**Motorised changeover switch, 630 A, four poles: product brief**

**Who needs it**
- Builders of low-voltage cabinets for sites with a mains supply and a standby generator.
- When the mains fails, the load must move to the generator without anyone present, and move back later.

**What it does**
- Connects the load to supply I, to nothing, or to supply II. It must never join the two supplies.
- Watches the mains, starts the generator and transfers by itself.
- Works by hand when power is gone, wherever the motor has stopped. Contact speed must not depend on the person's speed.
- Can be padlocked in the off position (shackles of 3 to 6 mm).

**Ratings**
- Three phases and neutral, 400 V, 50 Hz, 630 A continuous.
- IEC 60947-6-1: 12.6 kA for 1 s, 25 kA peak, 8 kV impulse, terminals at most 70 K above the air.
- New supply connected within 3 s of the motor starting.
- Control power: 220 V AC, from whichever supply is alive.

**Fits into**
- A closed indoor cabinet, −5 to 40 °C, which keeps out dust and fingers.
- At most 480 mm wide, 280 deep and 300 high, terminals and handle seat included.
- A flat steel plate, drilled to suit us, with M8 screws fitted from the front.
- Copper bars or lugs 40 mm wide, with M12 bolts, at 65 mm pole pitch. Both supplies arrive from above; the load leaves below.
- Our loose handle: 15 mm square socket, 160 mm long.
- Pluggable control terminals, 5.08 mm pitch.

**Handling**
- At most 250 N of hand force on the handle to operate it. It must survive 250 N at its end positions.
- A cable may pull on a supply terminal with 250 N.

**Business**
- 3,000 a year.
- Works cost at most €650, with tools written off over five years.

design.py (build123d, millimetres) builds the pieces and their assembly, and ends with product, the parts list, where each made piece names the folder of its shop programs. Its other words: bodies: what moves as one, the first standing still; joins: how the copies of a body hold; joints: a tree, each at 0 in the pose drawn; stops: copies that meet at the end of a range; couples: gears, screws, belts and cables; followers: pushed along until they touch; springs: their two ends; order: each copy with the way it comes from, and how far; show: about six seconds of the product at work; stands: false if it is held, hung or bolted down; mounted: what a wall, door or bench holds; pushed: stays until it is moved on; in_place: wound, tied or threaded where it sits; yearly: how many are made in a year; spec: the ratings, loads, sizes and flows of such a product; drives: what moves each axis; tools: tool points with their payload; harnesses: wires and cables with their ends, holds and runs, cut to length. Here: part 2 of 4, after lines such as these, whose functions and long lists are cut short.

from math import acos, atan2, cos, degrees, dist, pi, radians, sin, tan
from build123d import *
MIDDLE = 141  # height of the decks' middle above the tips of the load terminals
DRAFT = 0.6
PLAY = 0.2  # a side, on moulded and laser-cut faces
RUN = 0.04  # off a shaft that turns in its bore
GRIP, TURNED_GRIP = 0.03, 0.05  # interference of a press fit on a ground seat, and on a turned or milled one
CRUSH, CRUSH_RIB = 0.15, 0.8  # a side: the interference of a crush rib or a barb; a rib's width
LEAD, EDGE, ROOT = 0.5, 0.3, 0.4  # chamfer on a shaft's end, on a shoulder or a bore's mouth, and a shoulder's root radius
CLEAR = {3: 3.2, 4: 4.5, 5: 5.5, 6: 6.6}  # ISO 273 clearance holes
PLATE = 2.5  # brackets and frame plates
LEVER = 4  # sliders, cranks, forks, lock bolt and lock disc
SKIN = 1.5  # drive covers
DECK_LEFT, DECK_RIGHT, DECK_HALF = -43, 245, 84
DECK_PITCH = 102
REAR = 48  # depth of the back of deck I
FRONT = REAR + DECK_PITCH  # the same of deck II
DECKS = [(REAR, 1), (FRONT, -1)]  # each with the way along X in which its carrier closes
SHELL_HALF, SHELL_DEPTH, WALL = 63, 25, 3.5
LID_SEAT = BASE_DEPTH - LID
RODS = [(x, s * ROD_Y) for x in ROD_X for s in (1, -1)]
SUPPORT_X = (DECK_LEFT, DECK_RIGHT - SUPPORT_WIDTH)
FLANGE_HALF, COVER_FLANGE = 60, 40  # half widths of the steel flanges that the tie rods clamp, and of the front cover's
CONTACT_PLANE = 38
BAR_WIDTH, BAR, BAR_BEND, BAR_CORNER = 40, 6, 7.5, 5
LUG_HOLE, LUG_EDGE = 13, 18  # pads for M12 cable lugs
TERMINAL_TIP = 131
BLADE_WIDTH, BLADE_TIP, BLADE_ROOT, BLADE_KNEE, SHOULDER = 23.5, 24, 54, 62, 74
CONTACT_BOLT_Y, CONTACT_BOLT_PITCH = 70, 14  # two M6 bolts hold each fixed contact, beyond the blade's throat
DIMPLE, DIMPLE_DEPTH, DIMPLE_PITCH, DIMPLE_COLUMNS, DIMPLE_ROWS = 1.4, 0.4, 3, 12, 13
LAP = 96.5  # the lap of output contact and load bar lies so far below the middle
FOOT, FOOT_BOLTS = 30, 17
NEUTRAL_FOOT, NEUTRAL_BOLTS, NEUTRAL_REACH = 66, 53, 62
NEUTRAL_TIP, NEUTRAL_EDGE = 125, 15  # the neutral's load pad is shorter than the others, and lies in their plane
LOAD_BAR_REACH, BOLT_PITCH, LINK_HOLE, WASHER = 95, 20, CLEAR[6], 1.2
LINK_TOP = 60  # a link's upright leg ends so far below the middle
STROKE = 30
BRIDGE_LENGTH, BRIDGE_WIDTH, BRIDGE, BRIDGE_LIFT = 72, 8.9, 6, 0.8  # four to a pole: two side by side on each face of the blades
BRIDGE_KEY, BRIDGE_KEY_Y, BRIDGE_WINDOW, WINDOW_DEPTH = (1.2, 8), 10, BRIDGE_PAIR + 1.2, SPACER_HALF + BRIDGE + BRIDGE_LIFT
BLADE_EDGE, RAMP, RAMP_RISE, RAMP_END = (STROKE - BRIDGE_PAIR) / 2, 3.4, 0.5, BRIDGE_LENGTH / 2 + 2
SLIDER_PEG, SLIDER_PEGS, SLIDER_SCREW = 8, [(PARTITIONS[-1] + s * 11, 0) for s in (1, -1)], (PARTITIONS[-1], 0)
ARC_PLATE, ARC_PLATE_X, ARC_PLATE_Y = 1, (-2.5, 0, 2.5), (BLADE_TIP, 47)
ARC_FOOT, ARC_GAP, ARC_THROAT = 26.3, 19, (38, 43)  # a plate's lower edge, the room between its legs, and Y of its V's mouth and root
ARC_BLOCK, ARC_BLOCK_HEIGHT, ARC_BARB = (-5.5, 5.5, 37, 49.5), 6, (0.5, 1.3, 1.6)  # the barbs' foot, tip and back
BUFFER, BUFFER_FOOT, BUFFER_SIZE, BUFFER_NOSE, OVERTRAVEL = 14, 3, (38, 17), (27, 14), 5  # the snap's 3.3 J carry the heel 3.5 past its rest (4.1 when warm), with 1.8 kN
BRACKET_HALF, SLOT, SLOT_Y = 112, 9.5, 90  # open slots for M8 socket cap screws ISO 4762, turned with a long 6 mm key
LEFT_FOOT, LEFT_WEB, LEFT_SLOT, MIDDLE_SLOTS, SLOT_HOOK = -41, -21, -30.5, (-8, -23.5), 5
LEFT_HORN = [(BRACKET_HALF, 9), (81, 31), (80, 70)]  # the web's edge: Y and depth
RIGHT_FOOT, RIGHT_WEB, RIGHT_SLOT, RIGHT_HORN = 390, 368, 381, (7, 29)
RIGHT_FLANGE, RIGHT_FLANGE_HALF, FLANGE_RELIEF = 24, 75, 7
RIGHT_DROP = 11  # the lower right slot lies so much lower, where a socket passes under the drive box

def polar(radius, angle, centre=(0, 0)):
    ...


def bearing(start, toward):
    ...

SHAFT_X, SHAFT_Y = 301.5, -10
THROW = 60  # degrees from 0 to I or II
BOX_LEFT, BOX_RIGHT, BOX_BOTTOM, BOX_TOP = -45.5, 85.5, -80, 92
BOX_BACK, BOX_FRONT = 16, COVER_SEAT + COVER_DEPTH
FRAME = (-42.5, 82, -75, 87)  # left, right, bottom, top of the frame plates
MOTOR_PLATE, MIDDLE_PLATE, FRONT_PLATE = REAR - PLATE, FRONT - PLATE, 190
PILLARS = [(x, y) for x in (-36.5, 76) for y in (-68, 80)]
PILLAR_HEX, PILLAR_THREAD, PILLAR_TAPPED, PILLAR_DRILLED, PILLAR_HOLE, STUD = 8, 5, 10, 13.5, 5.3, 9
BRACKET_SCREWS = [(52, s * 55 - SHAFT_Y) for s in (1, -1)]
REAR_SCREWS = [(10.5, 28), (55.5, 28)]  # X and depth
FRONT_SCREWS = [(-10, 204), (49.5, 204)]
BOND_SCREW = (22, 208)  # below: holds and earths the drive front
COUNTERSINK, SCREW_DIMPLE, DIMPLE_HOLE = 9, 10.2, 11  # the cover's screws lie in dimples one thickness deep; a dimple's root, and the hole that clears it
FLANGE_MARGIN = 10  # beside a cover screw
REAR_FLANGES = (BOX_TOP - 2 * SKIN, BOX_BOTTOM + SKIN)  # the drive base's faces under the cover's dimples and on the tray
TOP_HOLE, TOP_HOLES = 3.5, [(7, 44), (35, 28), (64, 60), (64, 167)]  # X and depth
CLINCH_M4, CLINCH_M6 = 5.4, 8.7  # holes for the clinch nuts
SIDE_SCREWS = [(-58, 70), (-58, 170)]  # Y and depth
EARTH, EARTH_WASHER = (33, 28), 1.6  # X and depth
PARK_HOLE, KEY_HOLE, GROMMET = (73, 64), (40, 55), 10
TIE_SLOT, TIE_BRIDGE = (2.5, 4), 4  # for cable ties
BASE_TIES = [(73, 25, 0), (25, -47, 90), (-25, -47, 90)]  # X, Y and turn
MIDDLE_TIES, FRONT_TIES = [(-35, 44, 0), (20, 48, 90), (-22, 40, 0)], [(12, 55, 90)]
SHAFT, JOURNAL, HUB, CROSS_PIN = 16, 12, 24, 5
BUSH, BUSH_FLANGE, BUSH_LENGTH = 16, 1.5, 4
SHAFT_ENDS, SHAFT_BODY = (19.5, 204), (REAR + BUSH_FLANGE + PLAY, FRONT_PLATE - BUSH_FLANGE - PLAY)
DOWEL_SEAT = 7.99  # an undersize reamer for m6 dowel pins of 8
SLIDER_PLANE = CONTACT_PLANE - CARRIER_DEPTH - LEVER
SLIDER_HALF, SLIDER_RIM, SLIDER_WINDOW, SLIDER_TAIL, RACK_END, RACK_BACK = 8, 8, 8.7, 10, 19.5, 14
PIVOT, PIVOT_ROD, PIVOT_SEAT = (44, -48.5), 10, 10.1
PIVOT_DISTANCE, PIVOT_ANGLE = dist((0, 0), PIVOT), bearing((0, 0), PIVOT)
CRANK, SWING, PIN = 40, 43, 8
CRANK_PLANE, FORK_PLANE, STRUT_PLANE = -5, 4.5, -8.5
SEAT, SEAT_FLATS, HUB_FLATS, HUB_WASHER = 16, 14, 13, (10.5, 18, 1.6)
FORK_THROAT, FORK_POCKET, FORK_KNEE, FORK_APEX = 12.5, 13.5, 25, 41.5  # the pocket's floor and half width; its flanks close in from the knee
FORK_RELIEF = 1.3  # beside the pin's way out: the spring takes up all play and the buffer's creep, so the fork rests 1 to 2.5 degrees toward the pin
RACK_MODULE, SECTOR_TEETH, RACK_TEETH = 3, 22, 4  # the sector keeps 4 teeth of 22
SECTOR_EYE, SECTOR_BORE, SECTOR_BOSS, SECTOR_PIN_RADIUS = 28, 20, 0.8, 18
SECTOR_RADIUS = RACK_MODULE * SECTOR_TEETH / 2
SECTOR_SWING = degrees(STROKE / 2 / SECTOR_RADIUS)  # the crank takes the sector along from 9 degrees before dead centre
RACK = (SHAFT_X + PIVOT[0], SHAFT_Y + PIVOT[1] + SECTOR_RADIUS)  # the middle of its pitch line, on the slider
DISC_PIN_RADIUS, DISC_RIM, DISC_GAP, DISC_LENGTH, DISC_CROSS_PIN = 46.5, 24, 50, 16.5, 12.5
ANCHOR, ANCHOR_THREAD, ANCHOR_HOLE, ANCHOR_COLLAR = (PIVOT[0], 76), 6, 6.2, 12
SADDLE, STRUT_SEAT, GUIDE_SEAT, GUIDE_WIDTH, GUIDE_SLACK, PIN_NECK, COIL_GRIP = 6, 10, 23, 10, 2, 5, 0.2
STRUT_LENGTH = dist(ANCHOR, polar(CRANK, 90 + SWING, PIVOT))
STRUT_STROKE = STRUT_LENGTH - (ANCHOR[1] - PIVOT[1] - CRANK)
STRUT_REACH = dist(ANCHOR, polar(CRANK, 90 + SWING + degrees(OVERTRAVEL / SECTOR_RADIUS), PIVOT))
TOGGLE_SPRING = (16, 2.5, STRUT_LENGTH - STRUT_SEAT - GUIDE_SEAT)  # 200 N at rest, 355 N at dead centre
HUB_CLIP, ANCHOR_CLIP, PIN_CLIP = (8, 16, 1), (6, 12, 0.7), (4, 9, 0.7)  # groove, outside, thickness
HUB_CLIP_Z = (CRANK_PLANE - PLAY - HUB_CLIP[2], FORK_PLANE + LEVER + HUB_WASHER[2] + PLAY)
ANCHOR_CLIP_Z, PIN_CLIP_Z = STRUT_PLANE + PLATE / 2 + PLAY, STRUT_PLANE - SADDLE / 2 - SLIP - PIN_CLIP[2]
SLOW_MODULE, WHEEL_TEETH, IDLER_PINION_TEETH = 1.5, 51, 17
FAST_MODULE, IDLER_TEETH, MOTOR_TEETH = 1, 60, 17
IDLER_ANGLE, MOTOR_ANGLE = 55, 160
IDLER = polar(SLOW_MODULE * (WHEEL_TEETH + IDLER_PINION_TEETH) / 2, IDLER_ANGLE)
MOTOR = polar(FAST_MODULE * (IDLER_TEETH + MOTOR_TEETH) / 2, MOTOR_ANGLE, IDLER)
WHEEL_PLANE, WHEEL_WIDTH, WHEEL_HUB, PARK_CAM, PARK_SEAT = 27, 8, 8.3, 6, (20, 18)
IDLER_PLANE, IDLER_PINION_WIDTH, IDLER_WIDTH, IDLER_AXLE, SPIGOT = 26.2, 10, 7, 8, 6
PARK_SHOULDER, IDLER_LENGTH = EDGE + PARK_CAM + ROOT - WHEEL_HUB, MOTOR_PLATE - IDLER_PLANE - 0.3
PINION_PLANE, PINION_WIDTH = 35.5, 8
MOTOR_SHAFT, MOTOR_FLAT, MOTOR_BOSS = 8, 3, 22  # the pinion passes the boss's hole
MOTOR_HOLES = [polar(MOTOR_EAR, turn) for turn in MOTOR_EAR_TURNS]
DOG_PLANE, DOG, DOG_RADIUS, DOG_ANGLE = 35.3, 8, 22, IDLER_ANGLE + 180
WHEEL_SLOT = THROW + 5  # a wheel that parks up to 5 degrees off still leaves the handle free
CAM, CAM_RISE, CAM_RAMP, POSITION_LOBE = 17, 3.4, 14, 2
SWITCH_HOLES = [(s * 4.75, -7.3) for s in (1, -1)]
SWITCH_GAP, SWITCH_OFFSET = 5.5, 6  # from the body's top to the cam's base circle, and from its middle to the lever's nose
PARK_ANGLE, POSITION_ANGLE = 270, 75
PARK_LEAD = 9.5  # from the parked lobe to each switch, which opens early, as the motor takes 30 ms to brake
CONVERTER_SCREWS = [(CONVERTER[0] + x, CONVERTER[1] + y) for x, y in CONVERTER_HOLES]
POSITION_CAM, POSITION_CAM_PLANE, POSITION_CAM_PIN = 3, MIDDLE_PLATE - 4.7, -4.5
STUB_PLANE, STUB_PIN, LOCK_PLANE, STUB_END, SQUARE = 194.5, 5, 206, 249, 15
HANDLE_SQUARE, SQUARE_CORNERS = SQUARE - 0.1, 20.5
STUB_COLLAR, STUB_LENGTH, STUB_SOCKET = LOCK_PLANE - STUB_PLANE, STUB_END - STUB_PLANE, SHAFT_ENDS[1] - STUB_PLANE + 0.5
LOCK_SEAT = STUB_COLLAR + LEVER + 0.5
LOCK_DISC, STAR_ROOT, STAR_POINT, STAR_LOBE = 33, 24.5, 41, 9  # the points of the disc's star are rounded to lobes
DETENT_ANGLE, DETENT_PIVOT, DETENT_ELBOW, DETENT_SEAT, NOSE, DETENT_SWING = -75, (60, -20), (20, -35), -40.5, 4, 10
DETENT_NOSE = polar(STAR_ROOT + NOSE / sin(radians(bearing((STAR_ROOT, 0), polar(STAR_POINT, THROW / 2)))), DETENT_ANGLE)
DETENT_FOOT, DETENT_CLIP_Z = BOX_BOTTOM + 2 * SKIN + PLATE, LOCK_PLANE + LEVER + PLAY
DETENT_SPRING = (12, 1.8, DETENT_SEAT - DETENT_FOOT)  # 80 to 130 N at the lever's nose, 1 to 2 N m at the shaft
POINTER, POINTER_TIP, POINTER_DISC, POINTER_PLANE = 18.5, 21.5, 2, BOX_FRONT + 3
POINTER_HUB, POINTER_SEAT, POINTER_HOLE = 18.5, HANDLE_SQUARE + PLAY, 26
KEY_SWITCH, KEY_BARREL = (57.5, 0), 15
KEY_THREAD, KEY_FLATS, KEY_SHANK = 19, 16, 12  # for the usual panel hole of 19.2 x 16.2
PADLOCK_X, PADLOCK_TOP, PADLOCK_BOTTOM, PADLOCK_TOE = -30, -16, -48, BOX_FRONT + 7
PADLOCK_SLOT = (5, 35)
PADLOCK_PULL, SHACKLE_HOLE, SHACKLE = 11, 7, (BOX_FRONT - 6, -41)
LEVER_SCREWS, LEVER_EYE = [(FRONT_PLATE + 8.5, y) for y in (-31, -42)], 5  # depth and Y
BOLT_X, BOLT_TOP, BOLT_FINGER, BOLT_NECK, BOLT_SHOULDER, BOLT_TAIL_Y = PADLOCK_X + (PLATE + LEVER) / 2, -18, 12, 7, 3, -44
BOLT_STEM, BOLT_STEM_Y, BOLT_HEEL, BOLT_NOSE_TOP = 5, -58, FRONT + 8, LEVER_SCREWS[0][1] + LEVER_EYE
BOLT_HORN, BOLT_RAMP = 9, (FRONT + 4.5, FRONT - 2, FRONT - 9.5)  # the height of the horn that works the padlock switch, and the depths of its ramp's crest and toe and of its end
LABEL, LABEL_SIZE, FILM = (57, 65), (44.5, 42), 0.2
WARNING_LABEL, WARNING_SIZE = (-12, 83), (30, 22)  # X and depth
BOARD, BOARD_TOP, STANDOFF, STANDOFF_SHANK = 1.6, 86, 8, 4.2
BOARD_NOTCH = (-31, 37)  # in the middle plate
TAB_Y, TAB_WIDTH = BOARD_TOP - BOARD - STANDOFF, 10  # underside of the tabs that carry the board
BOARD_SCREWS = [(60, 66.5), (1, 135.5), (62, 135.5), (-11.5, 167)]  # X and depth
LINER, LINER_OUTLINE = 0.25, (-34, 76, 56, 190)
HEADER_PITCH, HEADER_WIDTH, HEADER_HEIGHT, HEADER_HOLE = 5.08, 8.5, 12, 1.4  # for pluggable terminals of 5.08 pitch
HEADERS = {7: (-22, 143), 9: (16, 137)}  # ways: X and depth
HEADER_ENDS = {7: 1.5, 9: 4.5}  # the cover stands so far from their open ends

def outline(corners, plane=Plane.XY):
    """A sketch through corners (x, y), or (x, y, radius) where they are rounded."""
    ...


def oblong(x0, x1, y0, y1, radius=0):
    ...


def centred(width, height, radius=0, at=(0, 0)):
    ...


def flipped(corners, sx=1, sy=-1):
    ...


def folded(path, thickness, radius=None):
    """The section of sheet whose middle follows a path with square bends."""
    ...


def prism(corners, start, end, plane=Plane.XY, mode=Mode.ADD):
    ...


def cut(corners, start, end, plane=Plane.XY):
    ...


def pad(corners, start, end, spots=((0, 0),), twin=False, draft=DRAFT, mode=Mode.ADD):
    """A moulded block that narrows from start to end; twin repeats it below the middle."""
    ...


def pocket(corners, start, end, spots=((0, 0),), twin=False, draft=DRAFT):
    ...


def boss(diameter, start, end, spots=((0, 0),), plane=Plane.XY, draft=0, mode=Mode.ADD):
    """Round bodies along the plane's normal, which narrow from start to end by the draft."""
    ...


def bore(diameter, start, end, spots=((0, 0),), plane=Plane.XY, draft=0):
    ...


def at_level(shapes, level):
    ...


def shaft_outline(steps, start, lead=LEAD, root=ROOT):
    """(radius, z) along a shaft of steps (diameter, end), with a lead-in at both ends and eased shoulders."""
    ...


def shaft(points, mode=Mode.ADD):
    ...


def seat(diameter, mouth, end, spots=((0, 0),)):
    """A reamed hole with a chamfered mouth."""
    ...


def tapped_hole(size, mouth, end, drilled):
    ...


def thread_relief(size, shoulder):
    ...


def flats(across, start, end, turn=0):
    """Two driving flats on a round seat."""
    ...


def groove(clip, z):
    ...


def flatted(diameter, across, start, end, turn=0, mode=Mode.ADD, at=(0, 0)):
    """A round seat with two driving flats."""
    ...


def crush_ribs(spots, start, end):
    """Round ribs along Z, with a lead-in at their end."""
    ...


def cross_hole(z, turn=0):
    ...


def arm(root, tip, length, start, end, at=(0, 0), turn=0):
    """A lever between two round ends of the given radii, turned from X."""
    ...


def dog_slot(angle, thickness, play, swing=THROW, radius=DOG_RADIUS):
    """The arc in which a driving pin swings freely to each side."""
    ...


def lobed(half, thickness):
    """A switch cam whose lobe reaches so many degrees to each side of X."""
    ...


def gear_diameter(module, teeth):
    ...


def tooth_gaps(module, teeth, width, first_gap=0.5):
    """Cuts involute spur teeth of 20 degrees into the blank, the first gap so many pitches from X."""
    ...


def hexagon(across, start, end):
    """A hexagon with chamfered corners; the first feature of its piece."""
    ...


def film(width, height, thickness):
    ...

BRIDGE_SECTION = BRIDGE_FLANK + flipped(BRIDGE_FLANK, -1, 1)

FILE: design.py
def make_contact_bridge():
    """A length of drawn bar, whose bevels leave a narrow contact land. The carrier's key stands in its notch."""
    with BuildPart() as part:
        prism(BRIDGE_SECTION, -BRIDGE_LENGTH / 2, BRIDGE_LENGTH / 2, Plane.XZ)
        cut(centred(2 * BRIDGE_KEY[0], BRIDGE_KEY[1], at=(BRIDGE_WIDTH / 2, BRIDGE_KEY_Y)), 0, BRIDGE)
    return part.part


def make_arc_plate():
    """Y is the depth. Its legs stand astride the bridges' path and draw the arc into the V. A barb on each edge bites into the end of its slot."""
    (near, far), (mouth, root), top = ARC_PLATE_Y, ARC_THROAT, LID_SEAT - PLAY
    low, high = CONTACT_PLANE - ARC_GAP / 2, CONTACT_PLANE + ARC_GAP / 2
    barb = [(out, ARC_FOOT + y) for out, y in zip((0, 2 * CRUSH, 0), ARC_BARB)]
    with BuildPart() as part:
        prism([*[(near - out, y) for out, y in barb[::-1]], (near, ARC_FOOT, 0.5), (far, ARC_FOOT, 0.5), *[(far + out, y) for out, y in barb], (far, top, 0.8), (near, top, 0.8),
               (near, high, 0.8), (mouth, high, 2), (root, CONTACT_PLANE, 0.8), (mouth, low, 2), (near, low, 0.5)], -ARC_PLATE / 2, ARC_PLATE / 2)
    return part.part


def blade(end, corner, sx=1, sy=1):
    """A fixed contact: the bar narrows to a blade on one side."""
    near, far, half = BLADE_EDGE, BLADE_EDGE + BLADE_WIDTH, BAR_WIDTH / 2
    shape = [(near, BLADE_TIP), (far, BLADE_TIP, 3), (far, BLADE_KNEE, 3), (half, SHOULDER, 3), (half, end, corner),
             (-half, end, corner), (-half, BLADE_ROOT, 3), (near, BLADE_ROOT, 4)]
    prism(flipped(shape, sx, sy), -BAR / 2, BAR / 2)
    bore(LINK_HOLE, -BAR / 2, BAR / 2, bolt_pair(sy * CONTACT_BOLT_Y, CONTACT_BOLT_PITCH))


def lead_ins(sx=1, sy=1):
    """Ramps on the blade's edge, which part the bridges."""
    ramp = [(BLADE_EDGE, BAR / 2 - RAMP_RISE), (BLADE_EDGE + RAMP, BAR / 2), (BLADE_EDGE, BAR / 2)]
    for side in (1, -1):
        cut(flipped(ramp, sx, side), -sy * BLADE_TIP, -sy * RAMP_END, Plane.XZ)


def dimples(tip, hole):
    """The field of coined dimples round a cable lug's hole."""
    way = 1 if tip > 0 else -1
    field = [((i - (DIMPLE_COLUMNS - 1) / 2) * DIMPLE_PITCH, tip - way * (j + 1.5) * DIMPLE_PITCH) for i in range(DIMPLE_COLUMNS) for j in range(DIMPLE_ROWS)]
    with Locations(*[(x, y, (BAR - DIMPLE_DEPTH) / 2) for x, y in field if dist((x, y), hole) > LUG_HOLE / 2 + DIMPLE]):
        Cone(0, DIMPLE / 2, DIMPLE_DEPTH, mode=Mode.SUBTRACT)


def terminal(sx, sy, tip, edge=LUG_EDGE):
    """A straight fixed contact, with a flat pad for a lug on either face."""
    hole = (0, sy * (tip - edge))
    with BuildPart() as part:
        blade(tip, BAR_CORNER, sx, sy)
        lead_ins(sx, sy)
        dimples(sy * tip, hole)
        bore(LUG_HOLE, -BAR / 2, BAR / 2, [hole])
    return part.part


def make_rear_terminal():
    return terminal(1, 1, TERMINAL_TIP)


def make_front_terminal():
    return terminal(-1, 1, TERMINAL_TIP)


def make_load_terminal():
    return terminal(1, -1, MIDDLE)


def make_neutral_terminal():
    return terminal(1, -1, NEUTRAL_TIP, NEUTRAL_EDGE)


def bolt_pair(z, pitch=BOLT_PITCH):
    return [(s * pitch / 2, z) for s in (1, -1)]


def contact_blank(foot, bolts, hole):
    blade(SHOULDER + 5, 0, 1, -1)
    prism(folded([(-SHOULDER - 5, 0), (BAR / 2 - LAP, 0), (BAR / 2 - LAP, foot)], BAR, BAR_BEND), -BAR_WIDTH / 2, BAR_WIDTH / 2, Plane.YZ)
    bore(hole, LAP - BAR, LAP, bolt_pair(bolts), Plane.XZ)


def footed_contact(foot, bolts, hole):
    with BuildPart() as part:
        contact_blank(foot, bolts, hole)
        lead_ins(1, -1)
    return part.part


def make_output_contact():
    return footed_contact(FOOT, FOOT_BOLTS, 6)


def make_neutral_contact():
    return footed_contact(NEUTRAL_FOOT, NEUTRAL_BOLTS, LINK_HOLE)


def link(drop, reach, bolts, hole):
    """Its upright leg lies on a load terminal in deck I, under that terminal's bolts; the other runs forward to the contact of deck II."""
    with BuildPart() as part:
        prism(folded([(-LINK_TOP, BAR), (-drop - BAR / 2, BAR), (-drop - BAR / 2, reach)], BAR, BAR_BEND), -BAR_WIDTH / 2, BAR_WIDTH / 2, Plane.YZ)
        bore(LINK_HOLE, BAR / 2, 1.5 * BAR, bolt_pair(-CONTACT_BOLT_Y, CONTACT_BOLT_PITCH))
        bore(hole, drop, drop + BAR, bolt_pair(DECK_PITCH - bolts), Plane.XZ)
    return part.part


def make_load_bar():
    return link(LAP, LOAD_BAR_REACH, FOOT_BOLTS, LINK_HOLE)


def make_neutral_link():
    return link(LAP - 2 * BAR, NEUTRAL_REACH, NEUTRAL_BOLTS, 6)


# Brackets and drive frame
def bracket(foot, web, flange, depth, half, side_view):
    """A foot on the mounting face, a web with the outline side_view (Y, Z), and a flange at the given depth."""
    root = [(foot, PLATE / 2), (web, PLATE / 2)]
    prism(folded([*root, (web, max(c[1] for c in side_view))], PLATE), -BRACKET_HALF, BRACKET_HALF + RIGHT_DROP, Plane.XZ)
    prism(side_view, web - 30, web + 30, Plane.YZ, Mode.INTERSECT)
    prism(folded([*root, (web, depth - PLATE / 2), (flange, depth - PLATE / 2)], PLATE), -half, half, Plane.XZ)


def open_slots(x, edge, ys):
    bore(SLOT, 0, PLATE, [(x, y) for y in ys])
    for y in ys:
        cut(oblong(x, edge, y - SLOT / 2, y + SLOT / 2), 0, PLATE)


def make_left_bracket():
    inner, hook = SHELL_HALF + 0.5, SLOT_HOOK - SLOT_Y
    horn = [(BRACKET_HALF, 0), *[(*corner, 2) for corner in LEFT_HORN], (inner, LEFT_HORN[-1][1], 2), (inner, REAR - FLANGE_RELIEF, 1)]
    with BuildPart() as part:
        bracket(LEFT_FOOT, LEFT_WEB, DECK_LEFT, REAR, FLANGE_HALF, horn + flipped(horn, -1, 1))
        open_slots(LEFT_SLOT, LEFT_FOOT, (SLOT_Y, *MIDDLE_SLOTS, -SLOT_Y))
        cut(oblong(LEFT_SLOT - SLOT / 2, LEFT_SLOT + SLOT / 2, -SLOT_Y, hook), 0, PLATE)  # the lower slot hooks over its bolt
        bore(SLOT, 0, PLATE, [(LEFT_SLOT, hook)])
        bore(CLEAR[5], REAR - PLATE, REAR, RODS[:2])
    return part.part


def make_right_bracket():
    over, under, relief, (tip, horn) = BOX_TOP + SHAFT_Y + 0.5, BOX_BOTTOM + SHAFT_Y - 0.5, BOX_BACK - FLANGE_RELIEF, RIGHT_HORN
    side_view = [(BRACKET_HALF, 0), (BRACKET_HALF, tip, 1), (over, horn, 0.5), (over, relief, 1),
                 (under, relief, 1), (under, BOX_BACK, 0.5), (-BRACKET_HALF - RIGHT_DROP, tip, 1), (-BRACKET_HALF - RIGHT_DROP, 0)]
    with BuildPart() as part:
        bracket(RIGHT_FOOT, RIGHT_WEB, RIGHT_WEB - RIGHT_FLANGE, BOX_BACK, RIGHT_FLANGE_HALF, side_view)
        open_slots(RIGHT_SLOT, RIGHT_FOOT, (SLOT_Y, -SLOT_Y - RIGHT_DROP))
        bore(CLEAR[5], BOX_BACK - PLATE, BOX_BACK, [(SHAFT_X + x, SHAFT_Y + y) for x, y in BRACKET_SCREWS])
    return part.part


def round_cam(angle, hand=1, back=False):
    """Where a microswitch stands on a plate, with its lever's nose toward the shaft from that angle; with hand -1 it lies turned over."""
    return Rot(0, 0, angle + 90) * Rot(0, 180 * back, 0) * Pos(-hand * SWITCH_OFFSET, -CAM - SWITCH_GAP)


PARK_SWITCHES = [Pos(0, 0, PLATE) * round_cam(PARK_ANGLE + s * (THROW + PARK_LEAD), s) for s in (1, -1)]
POSITION_SWITCHES = [round_cam(POSITION_ANGLE + s * THROW, back=True) for s in (1, 0, -1)]
PADLOCK_SWITCH = Pos(BOLT_X - SWITCH_OFFSET, BOLT_TOP + SWITCH_GAP - CAM_RISE, PLATE) * Rot(0, 0, 180)
RIGHT_RODS = [(x - SHAFT_X, y - SHAFT_Y) for x, y in RODS[2:]]


def switch_holes(places):
    bore(2, 0, PLATE, [tuple((place * Pos(*hole)).position)[:2] for place in places for hole in SWITCH_HOLES])


def tie_bridges(ties):
    with Locations(*[Pos(x, y, PLATE / 2) * Rot(0, 0, turn) for x, y, turn in ties]):
        with GridLocations(TIE_BRIDGE + TIE_SLOT[0], 0, 2, 1):
            Box(*TIE_SLOT, PLATE, mode=Mode.SUBTRACT)


def bolt_slot(y, height):
    cut(centred(LEVER + 2 * PLAY, height + 2 * PLAY, at=(BOLT_X, y)), 0, PLATE)


def frame_plate():
    prism(oblong(*FRAME, 3), 0, PLATE)
    bore(PILLAR_HOLE, 0, PLATE, PILLARS)


def flange(left, right, level, reach):
    """A flange folded from a frame plate's upper or lower edge between two reliefs; level is the middle of its thickness."""
    way = 1 if level > 0 else -1
    root = level - way * 2.5 * PLATE
    cut(oblong(left - PLATE, right + PLATE, root, level + way * 20, 1), 0, PLATE)
    prism(folded([(root, PLATE / 2), (level, PLATE / 2), (level, reach)], PLATE), left, right, Plane.YZ)


def board_tab(x, z):
    flange(x - TAB_WIDTH / 2, x + TAB_WIDTH / 2, TAB_Y + PLATE / 2, z + (7 if z > 0 else -7))
    bore(STANDOFF_SHANK, -TAB_Y, -TAB_Y - PLATE, [(x, z)], Plane.XZ)


def cover_screw_holes(spots, level, depth, diameter):
    """Holes in what lies at the box's top or bottom."""
    way = 1 if level > 0 else -1
    bore(diameter, -level, way * 7 - level, [(x, z - depth) for x, z in spots], Plane.XZ)


def make_drive_base():
    step, web = REAR - BOX_BACK, BOX_LEFT - 5
    with BuildPart() as part:
        frame_plate()
        # The step under the rear deck
        path = [(FRAME[0], PLATE / 2), (web, PLATE / 2), (web, step - PLATE / 2), (SUPPORT_X[1] - SHAFT_X, step - PLATE / 2)]
        prism(folded(path, PLATE), SHAFT_Y - FLANGE_HALF, SHAFT_Y + FLANGE_HALF, Plane.XZ)
        bore(CLEAR[5], step - PLATE, step, RIGHT_RODS)
        for level, way in zip(REAR_FLANGES, (1, -1)):
            flange(REAR_SCREWS[0][0] - FLANGE_MARGIN, REAR_SCREWS[1][0] + FLANGE_MARGIN, level - way * PLATE / 2, 20)
            cover_screw_holes(REAR_SCREWS, level, BOX_BACK, CLINCH_M4)
        bore(CLINCH_M6, -BOX_BOTTOM, -BOX_BOTTOM - 5, [(EARTH[0], EARTH[1] - BOX_BACK)], Plane.XZ)
        bore(CLEAR[5], 0, PLATE, BRACKET_SCREWS)
        seat(SPIGOT, PLATE, 0, [IDLER])
        switch_holes(PARK_SWITCHES)
        tie_bridges(BASE_TIES)
    return part.part


def make_motor_plate():
    with BuildPart() as part:
        frame_plate()
        board_tab(BOARD_SCREWS[0][0], BOARD_SCREWS[0][1] - MOTOR_PLATE)
        seat(BUSH, PLATE, 0)
        seat(PIN, PLATE, 0, [PIVOT])
        seat(SPIGOT, 0, PLATE, [IDLER])
        for diameter, spot in ((ANCHOR_HOLE, ANCHOR), (MOTOR_BOSS + 0.1, MOTOR), (GROMMET, PARK_HOLE)):
            bore(diameter, 0, PLATE, [spot])
        bore(CLINCH_M4, 0, PLATE, [(MOTOR[0] + x, MOTOR[1] + y) for x, y in MOTOR_HOLES])
        dog_slot(DOG_ANGLE, PLATE, PLAY)  # its ends stop the shaft at I and II
    return part.part


def make_middle_plate():
    with BuildPart() as part:
        frame_plate()
        prism(oblong(SUPPORT_X[1] + 3 - SHAFT_X, FRAME[0] + 3, -FLANGE_HALF - SHAFT_Y, FLANGE_HALF - SHAFT_Y, 2), 0, PLATE)
        cut(oblong(*BOARD_NOTCH, TAB_Y - 2 * PLATE, BOX_TOP, 2), 0, PLATE)
        for x, depth in BOARD_SCREWS[1:]:
            board_tab(x, depth - MIDDLE_PLATE)
        for diameter, spot in ((SHAFT + 2, (0, 0)), (PIVOT_SEAT, PIVOT), (ANCHOR_HOLE, ANCHOR)):
            bore(diameter, 0, PLATE, [spot])
        bore(CLINCH_M4, 0, PLATE, CONVERTER_SCREWS)
        bore(CLEAR[5], 0, PLATE, RIGHT_RODS)
        switch_holes([*POSITION_SWITCHES, PADLOCK_SWITCH])
        tie_bridges(MIDDLE_TIES)
        bolt_slot(BOLT_TAIL_Y, BOLT_FINGER)
        bolt_slot(BOLT_TOP - BOLT_HORN / 2, BOLT_HORN)
    return part.part


def make_front_plate():
    with BuildPart() as part:
        frame_plate()
        for level, way in ((BOX_TOP, 1), (BOX_BOTTOM, -1)):
            flange(FRONT_SCREWS[0][0] - FLANGE_MARGIN, FRONT_SCREWS[1][0] + FLANGE_MARGIN, level - way * (2 * SKIN + PLATE / 2), 25)
            cover_screw_holes(FRONT_SCREWS, level, FRONT_PLATE, CLINCH_M4)
        cover_screw_holes([BOND_SCREW], BOX_BOTTOM, FRONT_PLATE, CLINCH_M4)
        seat(BUSH, 0, PLATE)
        seat(PIN, 0, PLATE, [PIVOT])
        for diameter, spot in ((ANCHOR_HOLE, DETENT_PIVOT), (GROMMET, KEY_HOLE)):
            bore(diameter, 0, PLATE, [spot])
        tie_bridges(FRONT_TIES)
        bolt_slot((BOLT_FINGER / 2 + PADLOCK_BOTTOM) / 2, BOLT_FINGER / 2 - PADLOCK_BOTTOM)
        bolt_slot(BOLT_STEM_Y, BOLT_STEM)
    return part.part


def stud_outline(size, shoulder):
    return shaft_outline([(size, shoulder + LEAD)], shoulder - STUD)[:-1]


def pillar(length, stud):
    with BuildPart() as part:
        hexagon(PILLAR_HEX, 0, length)
        tapped_hole(PILLAR_THREAD, length, length - PILLAR_TAPPED, length - PILLAR_DRILLED)
        if stud:
            shaft(stud_outline(PILLAR_THREAD, 0))
            thread_relief(PILLAR_THREAD, 0)
        else:
            tapped_hole(PILLAR_THREAD, 0, PILLAR_TAPPED, PILLAR_DRILLED)
    return part.part


PILLAR_LENGTHS = (MOTOR_PLATE - BOX_BACK - PLATE, MIDDLE_PLATE - REAR, FRONT_PLATE - FRONT)


def make_rear_pillar():
    return pillar(PILLAR_LENGTHS[0], stud=False)


def make_middle_pillar():
    return pillar(PILLAR_LENGTHS[1], stud=True)


def make_front_pillar():
    return pillar(PILLAR_LENGTHS[2], stud=True)


# Drive covers
def header_windows(end_gaps):
    return [centred(HEADER_WIDTH + 1, ways * HEADER_PITCH + 2 * end_gaps[ways], 0.5, spot) for ways, spot in HEADERS.items()]


def make_drive_front():
    top, bottom, face = BOX_TOP - 1.5 * SKIN, BOX_BOTTOM + 1.5 * SKIN, BOX_FRONT - SKIN / 2
    back = FRONT_SCREWS[0][1] - 9
    with BuildPart() as part:
        # The flanges end short of the corners, to clear the covers' bends
        prism(folded([(top, back), (top, face), (bottom, face), (bottom, back)], SKIN, 1), BOX_LEFT + 2 * SKIN, BOX_RIGHT - 3 * SKIN, Plane.YZ)
        prism(oblong(BOX_LEFT, BOX_RIGHT - SKIN - PLAY, bottom + 2.5, top - 2.5), BOX_FRONT - SKIN, BOX_FRONT)
        cover_screw_holes(FRONT_SCREWS, BOX_TOP, 0, DIMPLE_HOLE)
        cover_screw_holes([*FRONT_SCREWS, BOND_SCREW], BOX_BOTTOM, 0, CLEAR[4])
        bore(POINTER_HOLE, BOX_FRONT - SKIN, BOX_FRONT)
        flatted(KEY_THREAD + PLAY, KEY_FLATS + PLAY, BOX_FRONT - SKIN, BOX_FRONT, 90, Mode.SUBTRACT, KEY_SWITCH)
        cut(centred(*PADLOCK_SLOT, at=(PADLOCK_X, PADLOCK_BOTTOM - 1 + PADLOCK_SLOT[1] / 2)), BOX_FRONT - SKIN, BOX_FRONT)
    return part.part


def cover_blank():
    top, right = BOX_TOP - SKIN / 2, BOX_RIGHT - SKIN / 2
    prism(folded([(BOX_LEFT, top), (right, top), (right, BOX_BOTTOM + 1)], SKIN), BOX_BACK, BOX_FRONT)
    bore(TOP_HOLE, -BOX_TOP, SKIN - BOX_TOP, TOP_HOLES, Plane.XZ)
    for window in header_windows(HEADER_ENDS):  # the steel keeps 6.4 from the mains pins in the open ends
        cut(window, -BOX_TOP, SKIN - BOX_TOP, Plane.XZ)
    cut(centred(PLATE + 1, 28, 1, (RIGHT_WEB - SHAFT_X, BOX_BACK)), -BOX_TOP, SKIN - BOX_TOP, Plane.XZ)  # lifts off past the bracket's web


def make_drive_cover():
    """Each countersunk head bears with its whole cone on a dimple, which stands on the frame's flange."""
    screws = REAR_SCREWS + FRONT_SCREWS
    with BuildPart() as part:
        cover_blank()
        boss(SCREW_DIMPLE, SKIN - BOX_TOP, 2 * SKIN - BOX_TOP, screws, Plane.XZ, 45)
        bore(COUNTERSINK, -BOX_TOP, 2 * SKIN - BOX_TOP, screws, Plane.XZ, 45)
        cover_screw_holes(screws, BOX_TOP, 0, CLEAR[4])
        bore(CLEAR[4], BOX_RIGHT - SKIN, BOX_RIGHT, SIDE_SCREWS, Plane.YZ)
    return part.part


def make_cover_liner():
    """Insulates the cover from the board's solder side; Y is the depth."""
    with BuildPart() as part:
        prism(oblong(*LINER_OUTLINE, 3), 0, LINER)
        for window in header_windows(dict.fromkeys(HEADERS, 0.5)):
            cut(window, 0, LINER)
    return part.part


def make_drive_tray():
    left, bottom, lip = BOX_LEFT + SKIN / 2, BOX_BOTTOM + SKIN / 2, BOX_RIGHT - 1.5 * SKIN
    with BuildPart() as part:
        prism(folded([(left, BOX_TOP - SKIN - PLAY), (left, bottom), (lip, bottom), (lip, SIDE_SCREWS[0][0] + 8)], SKIN), BOX_BACK + PLATE + PLAY, BOX_FRONT - SKIN - PLAY)
        # Slots for the sliders and the middle plate's tab
        for depth, _ in DECKS:
            cut(oblong(-SHAFT / 2 - SLIDER_RIM - 2, BOX_TOP + 2, depth + SLIDER_PLANE - 1, depth + SLIDER_PLANE + LEVER + 1, 1), BOX_LEFT, BOX_LEFT + SKIN, Plane.YZ)
        cut(oblong(-FLANGE_HALF - SHAFT_Y - 1, BOX_TOP + 2, MIDDLE_PLATE - 1, FRONT + 1, 1), BOX_LEFT, BOX_LEFT + SKIN, Plane.YZ)
        cover_screw_holes(REAR_SCREWS + FRONT_SCREWS, BOX_BOTTOM, 0, CLEAR[4])
        cover_screw_holes([BOND_SCREW], BOX_BOTTOM, 0, DIMPLE_HOLE)
        cut(oblong(EARTH[0] - 9, EARTH[0] + 9, 0, EARTH[1] + 9, 3), -BOX_BOTTOM, -BOX_BOTTOM - SKIN, Plane.XZ)
        bore(CLINCH_M4, lip - SKIN, lip + SKIN, SIDE_SCREWS, Plane.YZ)
    return part.part


def make_rating_label():
    return film(*LABEL_SIZE, FILM)


def make_warning_label():
    return film(*WARNING_SIZE, FILM)


# Shaft and snap mechanisms
def disc_angle(way):
    return PIVOT_ANGLE - way * THROW / 2


CROSS_PINS = [(DOG_PLANE + DOG / 2, DOG_ANGLE),
              *[(depth + SLIDER_PLANE + FORK_PLANE + DISC_CROSS_PIN, disc_angle(way)) for depth, way in DECKS],
              (POSITION_CAM_PLANE + POSITION_CAM_PIN, POSITION_ANGLE), (STUB_PLANE + STUB_PIN, -90)]
MAIN_SHAFT = shaft_outline([(JOURNAL - RUN, SHAFT_BODY[0]), (SHAFT - RUN, SHAFT_BODY[1]), (JOURNAL - RUN, SHAFT_ENDS[1])], SHAFT_ENDS[0])
PIVOT_SHAFT = shaft_outline([(PIN - RUN, REAR), (PIVOT_ROD - RUN, FRONT_PLATE - PLAY), (PIN - RUN, FRONT_PLATE + PLATE)], MOTOR_PLATE)

HUB_GROOVES = [depth + SLIDER_PLANE + z for depth, _ in DECKS for z in HUB_CLIP_Z]
CRANK_HUB = shaft_outline([(SEAT + GRIP, CRANK_PLANE + LEVER), (SECTOR_BORE - RUN, FORK_PLANE), (SEAT - RUN, FORK_PLANE + LEVER)], CRANK_PLANE, root=0)
CRANK_PIN = shaft_outline([(PIN_NECK, CRANK_PLANE), (PIN + GRIP, CRANK_PLANE + LEVER)], PIN_CLIP_Z - 1.5)
ANCHOR_STUD = shaft_outline([(ANCHOR_THREAD, -SLIDER_PLANE), (ANCHOR_COLLAR, STRUT_PLANE - PLATE / 2 - ROOT), (PIN, ANCHOR_CLIP_Z + 2.5)], -SLIDER_PLANE - STUD)
DETENT_STUD = shaft_outline([(ANCHOR_THREAD, FRONT_PLATE + PLATE), (ANCHOR_COLLAR, LOCK_PLANE - ROOT), (PIN, DETENT_CLIP_Z + 2.5)], FRONT_PLATE + PLATE - STUD)


def make_main_shaft():
    with BuildPart() as part:
        shaft(MAIN_SHAFT)
        for z, turn in CROSS_PINS:
            cross_hole(z, turn)
    return part.part


def disc_compact():
    rim = LEVER + 0.5
    gap = [(*polar(HUB / 2 + 7, DISC_GAP), 2), polar(2 * DISC_RIM, DISC_GAP)]
    boss(2 * DISC_RIM, 0, rim + LEVER)
    cut(gap + flipped(gap), 0, rim)
    arm(HUB / 2, 8.5, DISC_PIN_RADIUS, rim, DISC_LENGTH)


def make_drive_disc():
    """Its pin throws the fork. Its rim, cut away beside the pin, bars the fork while the other deck is closed."""
    with BuildPart() as part:
        disc_compact()
        seat(SHAFT, DISC_LENGTH, 0)
        seat(DOWEL_SEAT, DISC_LENGTH, 0, [(DISC_PIN_RADIUS, 0)])
        cross_hole(DISC_CROSS_PIN)
    return part.part


def make_fork():
    """The pocket is wide, so that the spring can throw the fork ahead of the pin and on into the buffer; its flanks close in, so that the pin can finish the stroke."""
    disc = polar(PIVOT_DISTANCE, 90 - SWING)
    flank = [(FORK_POCKET, FORK_THROAT, PIN / 2 + PLAY), (FORK_POCKET, FORK_KNEE, 10)]
    with BuildPart() as part:
        with BuildSketch(mode=Mode.PRIVATE) as way_out:
            with Locations(disc):
                Circle(DISC_PIN_RADIUS + PIN / 2 + 0.15)
                Circle(DISC_PIN_RADIUS - PIN / 2 - FORK_RELIEF, mode=Mode.SUBTRACT)
            with Locations((-4, 42)):
                Rectangle(26, 28, mode=Mode.INTERSECT)
        with BuildSketch() as plan:
            add(outline([(-11, -13, 8), (11, -13, 8), (28, 36), (23, 41.5), (-12, 38.5, 3), (-23.5, 21, 8)]))
            add(outline([*flank, (0, FORK_APEX), *flipped(flank, -1, 1)]), mode=Mode.SUBTRACT)
            rounded = set(map(tuple, plan.vertices()))
            add(way_out.sketch, mode=Mode.SUBTRACT)
            with Locations(disc):
                Circle(DISC_RIM + 0.4, mode=Mode.SUBTRACT)
            corners = ShapeList(corner for corner in plan.vertices() if tuple(corner) not in rounded).sort_by_distance((0, 0))
            fillet(corners[2:], 0.8)
            fillet([plan.vertices().sort_by_distance(blend)[0] for blend in corners[:2]], 3)
        extrude(amount=LEVER, dir=(0, 0, 1))
        flatted(SEAT, HUB_FLATS, 0, LEVER, mode=Mode.SUBTRACT)
    return part.part


def make_crank():
    with BuildPart() as part:
        arm(13, 8, CRANK, 0, LEVER)
        flatted(SEAT, HUB_FLATS, 0, LEVER, PIVOT_ANGLE, Mode.SUBTRACT)
        bore(DOWEL_SEAT, 0, LEVER, [(SECTOR_PIN_RADIUS, 0)])
        bore(PIN, 0, LEVER, [(CRANK, 0)])
    return part.part


def make_crank_hub():
    """The crank is pressed on at the bench; the fork slides on its flats by hand."""
    with BuildPart() as part:
        shaft(CRANK_HUB)
        for plane, across in ((CRANK_PLANE, HUB_FLATS), (FORK_PLANE, HUB_FLATS - RUN)):
            flats(across, plane, plane + LEVER)
        seat(PIVOT_ROD, CRANK_PLANE, FORK_PLANE + LEVER)
    return part.part


def make_crank_pin():
    with BuildPart() as part:
        shaft(CRANK_PIN)
        groove(PIN_CLIP, PIN_CLIP_Z)
    return part.part


def make_pivot_rod():
    with BuildPart() as part:
        shaft(PIVOT_SHAFT)
        for z in HUB_GROOVES:
            groove(HUB_CLIP, z)
    return part.part


def clipped_stud(points, shoulder, clip_z):
    with BuildPart() as part:
        shaft(points)
        thread_relief(ANCHOR_THREAD, shoulder)
        groove(ANCHOR_CLIP, clip_z)
    return part.part


def make_anchor_stud():
    return clipped_stud(ANCHOR_STUD, -SLIDER_PLANE, ANCHOR_CLIP_Z)


def make_spring_guide():
    """Hangs on the anchor stud and runs along Y through the toggle spring. The crank pin rides in its slot, whose end holds the spring captive until the strut is hung."""
    eye, stem, slot = TOGGLE_SPRING[0] / 2, GUIDE_WIDTH / 2, PIN_NECK / 2 + 0.5
    near, far = STRUT_LENGTH - STRUT_STROKE - PIN_NECK / 2 - GUIDE_SLACK, STRUT_REACH + PIN_NECK / 2 + GUIDE_SLACK
    half = [(eye, -eye, eye), (eye, GUIDE_SEAT, 0.5), (stem, GUIDE_SEAT), (stem, far + 3, 3)]
    with BuildPart() as part:
        prism(half + flipped(half, -1, 1), -PLATE / 2, PLATE / 2)
        cut(oblong(-slot, slot, near, far, slot), -PLATE, PLATE)
        bore(PIN + PLAY, -PLATE, PLATE)
    return part.part


def make_spring_saddle():
    """Slides on the guide and passes the spring's force to the crank pin, whose axis is Y."""
    with BuildPart() as part:
        boss(TOGGLE_SPRING[0], STRUT_SEAT - 1.6, STRUT_SEAT)
        flatted(TOGGLE_SPRING[0], SADDLE, 1.5, STRUT_SEAT)
        bore(PIN_NECK + 1, -SADDLE, SADDLE, [(0, -0.5)], Plane.XZ)
        # The spring's end coil grips a split spigot
        boss(TOGGLE_SPRING[0] - 2 * TOGGLE_SPRING[1] + COIL_GRIP, STRUT_SEAT, STRUT_SEAT + TOGGLE_SPRING[1])
        cut(centred(TOGGLE_SPRING[0], PLATE + 0.3), STRUT_SEAT, 2 * STRUT_SEAT)
        cut(centred(GUIDE_WIDTH + 0.3, PLATE + 0.3), 0, STRUT_SEAT)
    return part.part


def make_sector():
    """Runs free on the crank's hub, its teeth toward -X. The pin reaches the slot's end before dead centre, at the shaft's pace,
    so the spring throws crank and contacts as one; welded contacts keep the crank from dead centre, and the spring turns the shaft back."""
    edge = 180 * RACK_TEETH / SECTOR_TEETH
    side = [(0, -SECTOR_EYE / 2), polar(1.25 * RACK_MODULE - SECTOR_RADIUS + 1, edge), polar(-2 * SECTOR_RADIUS, edge)]
    with BuildPart() as part:
        boss(gear_diameter(RACK_MODULE, SECTOR_TEETH), 0, LEVER)
        tooth_gaps(RACK_MODULE, SECTOR_TEETH, LEVER, 0)
        prism([*side, *flipped(side)], 0, LEVER, mode=Mode.INTERSECT)
        boss(SECTOR_EYE, 0, LEVER)
        boss(SECTOR_EYE - 3, -SECTOR_BOSS, 0)  # keeps the teeth in the rack's plane, clear of the toggle spring
        bore(SECTOR_BORE, -SECTOR_BOSS, LEVER)
        dog_slot(180, LEVER, PLAY / 2, SWING - SECTOR_SWING, SECTOR_PIN_RADIUS)
    return part.part


def slider_blank():
    (rack, line), reach = RACK, STROKE / 2 + OVERTRAVEL
    tail, shoulder, start, end = SLIDER_PEGS[1][0] - SLIDER_TAIL, DECK_RIGHT + reach, rack - RACK_END, rack + RACK_END
    bottom, tips = SHAFT_Y - SHAFT / 2 - SLIDER_RIM, line - RACK_MODULE
    prism([(tail, -SLIDER_HALF, 3), (shoulder, -SLIDER_HALF, 0.4), (shoulder, bottom, 3), (start - 2 * RACK_MODULE, bottom, 3), (start, tips), (end, tips, 1),
           (end, line + RACK_BACK, 3), (rack, SLIDER_HALF, 3), (tail, SLIDER_HALF, 3)], 0, LEVER)
    cut(centred(SHAFT + 2 * reach, SHAFT + PLAY, SHAFT / 2, (SHAFT_X, SHAFT_Y)), 0, LEVER)
    bore(SLIDER_PEG, 0, LEVER, SLIDER_PEGS)
    bore(3, 0, LEVER, [SLIDER_SCREW])


def make_slider():
    """Drawn at mid-stroke. Its slot rides on the main shaft and keeps the rack in mesh."""
    step = pi * RACK_MODULE
    flank = [(step / 4 + PLAY / 2 - y * tan(radians(20)), y, radius) for y, radius in ((-RACK_MODULE, 0), (1.25 * RACK_MODULE, 0.6))]
    gap = extrude(outline(flank + flipped(flank, -1, 1)), amount=LEVER, dir=(0, 0, 1))
    with BuildPart() as part:
        slider_blank()
        with Locations(RACK), GridLocations(step, 0, RACK_TEETH, 1):
            add(gap, mode=Mode.SUBTRACT)
    return part.part


# Gearing
WHEEL_BLANK = shaft_outline([(PARK_SEAT[0] + TURNED_GRIP, PARK_SHOULDER), (HUB, 0), (gear_diameter(SLOW_MODULE, WHEEL_TEETH), WHEEL_WIDTH)], -WHEEL_HUB, EDGE)
IDLER_PINION_BLANK = shaft_outline([(gear_diameter(SLOW_MODULE, IDLER_PINION_TEETH), IDLER_PINION_WIDTH), (SEAT + TURNED_GRIP, IDLER_LENGTH)], 0, EDGE)
IDLER_WHEEL_BLANK = shaft_outline([(gear_diameter(FAST_MODULE, IDLER_TEETH), IDLER_WIDTH)], 0, EDGE)
PINION_BLANK = shaft_outline([(gear_diameter(FAST_MODULE, MOTOR_TEETH), PINION_WIDTH)], 0, EDGE)
IDLER_SHAFT = shaft_outline([(SPIGOT - RUN, BOX_BACK + PLATE), (14, IDLER_PLANE - 0.1), (IDLER_AXLE - RUN, MOTOR_PLATE - PLAY), (SPIGOT - RUN, REAR)], BOX_BACK)


def make_drive_wheel():
    """Runs free on the shaft's tail. When it is parked, its slot lets a handle turn the shaft from I to II; stopped elsewhere, it is pushed aside, and the idle motor turns with it."""
    with BuildPart() as part:
        shaft(WHEEL_BLANK)
        seat(JOURNAL, WHEEL_WIDTH, -WHEEL_HUB)
        flats(PARK_SEAT[1] + TURNED_GRIP, -WHEEL_HUB, PARK_SHOULDER, PARK_ANGLE - IDLER_ANGLE)
        dog_slot(DOG_ANGLE - IDLER_ANGLE, WHEEL_WIDTH, 2 * PLAY, WHEEL_SLOT)
        tooth_gaps(SLOW_MODULE, WHEEL_TEETH, WHEEL_WIDTH)
    return part.part


def make_parking_cam():
    with BuildPart() as part:
        lobed(THROW, PARK_CAM)
        flatted(*PARK_SEAT, 0, PARK_CAM, mode=Mode.SUBTRACT)
        bore(PARK_SEAT[0] + 2 * LEAD, PARK_CAM, PARK_CAM - 2, draft=45)  # lets it seat on the wheel's shoulder
    return part.part


def make_drive_dog():
    with BuildPart() as part:
        arm(HUB / 2, 8, DOG_RADIUS, 0, DOG)
        bore(JOURNAL, 0, DOG)
        bore(DOWEL_SEAT, 0, DOG, [(DOG_RADIUS, 0)])
        cross_hole(DOG / 2)
    return part.part


def make_idler_pinion():
    with BuildPart() as part:
        shaft(IDLER_PINION_BLANK)
        seat(IDLER_AXLE, 0, IDLER_LENGTH)
        flats(SEAT_FLATS, IDLER_PINION_WIDTH, IDLER_LENGTH)
        tooth_gaps(SLOW_MODULE, IDLER_PINION_TEETH, IDLER_PINION_WIDTH)
    return part.part


def make_idler_wheel():
    with BuildPart() as part:
        shaft(IDLER_WHEEL_BLANK)
        flatted(SEAT, SEAT_FLATS, 0, IDLER_WIDTH, mode=Mode.SUBTRACT)
        bore(SEAT + 2 * EDGE, 0, 2, draft=45)
        tooth_gaps(FAST_MODULE, IDLER_TEETH, IDLER_WIDTH)
    return part.part


def make_idler_axle():
    with BuildPart() as part:
        shaft(IDLER_SHAFT)
    return part.part


def motor_spindle(start, end, mode=Mode.ADD):
    with BuildSketch(Plane.XY.offset(start)) as sketch:
        Circle(MOTOR_SHAFT / 2)
        with Locations((MOTOR_FLAT + 1, 0)):
            Rectangle(2, MOTOR_SHAFT, mode=Mode.SUBTRACT)
    extrude(sketch.sketch, amount=end - start, mode=mode)


def make_motor_pinion():
    """Slides by hand onto the flat of the motor's h7 shaft, and stands between the flat's shoulder and a clip."""
    with BuildPart() as part:
        shaft(PINION_BLANK)
        motor_spindle(0, PINION_WIDTH, Mode.SUBTRACT)
        tooth_gaps(FAST_MODULE, MOTOR_TEETH, PINION_WIDTH)
    return part.part


# Handle, lock and controls
def position_cam_moulding():
    lobed(POSITION_LOBE, POSITION_CAM)
    boss(HUB, 0, 2 * POSITION_CAM_PIN, draft=DRAFT)
    bore(SHAFT + 0.35, 2 * POSITION_CAM_PIN, POSITION_CAM, draft=DRAFT)


def make_position_cam():
    with BuildPart() as part:
        position_cam_moulding()
        cross_hole(POSITION_CAM_PIN)
    return part.part


STUB_BLANK = [*shaft_outline([(HUB, STUB_COLLAR), (SQUARE_CORNERS, STUB_LENGTH)], 0)[:-2], (SQUARE_CORNERS / 2, STUB_LENGTH - 3), (HANDLE_SQUARE / 2 - 0.1, STUB_LENGTH)]


def make_handle_stub():
    """Takes a loose handle with a 15 mm square socket; the lock disc is pressed on the square's root."""
    with BuildPart() as part:
        shaft(STUB_BLANK)
        for turn in (0, 90):
            flats(SQUARE + TURNED_GRIP, STUB_COLLAR, STUB_LENGTH, turn)
            flats(HANDLE_SQUARE, LOCK_SEAT, STUB_LENGTH, turn)
        seat(JOURNAL, 0, STUB_SOCKET)
        cross_hole(STUB_PIN, 90)
    return part.part


def make_lock_disc():
    """Its notch takes the lock bolt. The three valleys of its star draw the shaft to I, 0 or II, wherever the handle is let go."""
    star = [(*polar(STAR_POINT, DETENT_ANGLE + k * THROW / 2), STAR_LOBE * (abs(k) < 3)) if k % 2 else (*polar(STAR_ROOT, DETENT_ANGLE + k * THROW / 2), NOSE / 2) for k in range(-3, 4)]
    with BuildPart() as part:
        boss(2 * LOCK_DISC, 0, LEVER)
        cut([*star, polar(4 * STAR_POINT, DETENT_ANGLE)], 0, LEVER)
        cut(centred(SQUARE, SQUARE), 0, LEVER)
        cut(oblong(-LOCK_DISC - 2, BOLT_X + LEVER, -BOLT_FINGER / 2 - 2 * PLAY, BOLT_FINGER / 2 + 2 * PLAY, 1), 0, LEVER)
    return part.part


def make_detent_lever():
    """Drawn about the main shaft, its nose in a valley of the lock disc. The spring stands under it, over a tongue."""
    x, seat_half = BOND_SCREW[0], DETENT_SPRING[0] / 2 + 1
    with BuildPart() as part:
        for radius, end in ((NOSE, DETENT_NOSE), (PIN, DETENT_PIVOT)):
            arm(5, radius, dist(DETENT_ELBOW, end), 0, LEVER, DETENT_ELBOW, bearing(DETENT_ELBOW, end))
        prism(oblong(x - seat_half, x + seat_half, DETENT_SEAT, DETENT_ELBOW[1] + 2, 1), 0, LEVER)
        prism(centred(5, 8, 1.5, (x, DETENT_SEAT)), 0, LEVER)
        bore(PIN + PLAY, 0, LEVER, [DETENT_PIVOT])
    return part.part


def make_detent_stud():
    return clipped_stud(DETENT_STUD, FRONT_PLATE + PLATE, DETENT_CLIP_Z)


def make_pointer():
    back, spread = LOCK_PLANE + LEVER - POINTER_PLANE, degrees(acos(POINTER / POINTER_TIP))
    socket = centred(POINTER_SEAT, POINTER_SEAT, 0.6)
    with BuildPart() as part:
        with BuildSketch() as plan:
            with BuildLine():
                rim = ThreePointArc(polar(POINTER, 90 + spread), (0, -POINTER), polar(POINTER, 90 - spread))
                Polyline(rim @ 1, (0, POINTER_TIP), rim @ 0)
            make_face()
            fillet(plan.vertices().sort_by(Axis.Y)[-1], 1.5)
        extrude(amount=POINTER_DISC, dir=(0, 0, 1), taper=1)
        fillet(at_level(part.edges(), POINTER_DISC), 0.8)
        # The hub is pressed on the stub's square until it meets the lock disc, and grips by four crush ribs
        pad(centred(POINTER_HUB, POINTER_HUB, 2), 0, back)
        fillet(part.faces().filter_by(Plane.XY).sort_by(Axis.Z)[1].inner_wires()[0].edges(), 0.5)
        cut(socket, -POINTER_DISC, POINTER_DISC)
        pocket(socket, -POINTER_DISC, back, draft=-1)
        crush_ribs([polar((HANDLE_SQUARE + CRUSH_RIB) / 2 - CRUSH, turn) for turn in (0, 90, 180, 270)], 0, back / 2)
    return part.part


def make_lock_bolt():
    """X is the depth; it runs in the middle and front plates. Pulled out, its finger stands in the lock disc's notch and its ramp frees the padlock switch, also when it has sprung back against a shackle of 3."""
    stop, tail, finger, stem = FRONT_PLATE - PADLOCK_PULL, MIDDLE_PLATE - PADLOCK_PULL - 2, BOLT_FINGER / 2, BOLT_STEM / 2
    nose, tip, stem_tip = LEVER_SCREWS[0][0] + LEVER_EYE, LOCK_PLANE - 1, FRONT_PLATE + 4
    root, low, high = tip - PADLOCK_PULL, PADLOCK_BOTTOM - BOLT_SHOULDER, finger + BOLT_SHOULDER
    spring_stem = [(FRONT, BOLT_STEM_Y - BOLT_STEM, 1), (BOLT_HEEL, BOLT_STEM_Y - BOLT_STEM), (BOLT_HEEL, BOLT_STEM_Y - stem),
                   (stem_tip, BOLT_STEM_Y - stem, 1), (stem_tip, BOLT_STEM_Y + stem, 1), (BOLT_HEEL, BOLT_STEM_Y + stem)]
    lever_seat = [(BOLT_HEEL, low, 1), (stop, low, 0.5), (stop, PADLOCK_BOTTOM), (nose, PADLOCK_BOTTOM, 2), (nose, BOLT_NOSE_TOP, 2), (root, BOLT_NOSE_TOP, 1)]
    lock_finger = [(root, -finger, 1), (tip, -finger, 1.5), (tip, finger, 1.5), (stop, finger), (stop, high, 0.5), (stop - BOLT_NECK, high, 2), (stop - BOLT_NECK, BOLT_TOP, 1)]
    (crest, toe, end), horn = BOLT_RAMP, BOLT_TOP - BOLT_HORN
    switch_ramp = [(crest, BOLT_TOP), (toe, BOLT_TOP - CAM_RISE), (end, BOLT_TOP - CAM_RISE, 1), (end, horn, 1), (FRONT, horn)]
    guide_tail = [(FRONT, BOLT_TAIL_Y + finger), (tail, BOLT_TAIL_Y + finger, 1.5), (tail, BOLT_TAIL_Y - finger, 1.5), (FRONT, BOLT_TAIL_Y - finger)]
    with BuildPart() as part:
        prism(spring_stem + lever_seat + lock_finger + switch_ramp + guide_tail, -LEVER / 2, LEVER / 2)
        bore(CLEAR[3], -LEVER, LEVER, LEVER_SCREWS)
    return part.part
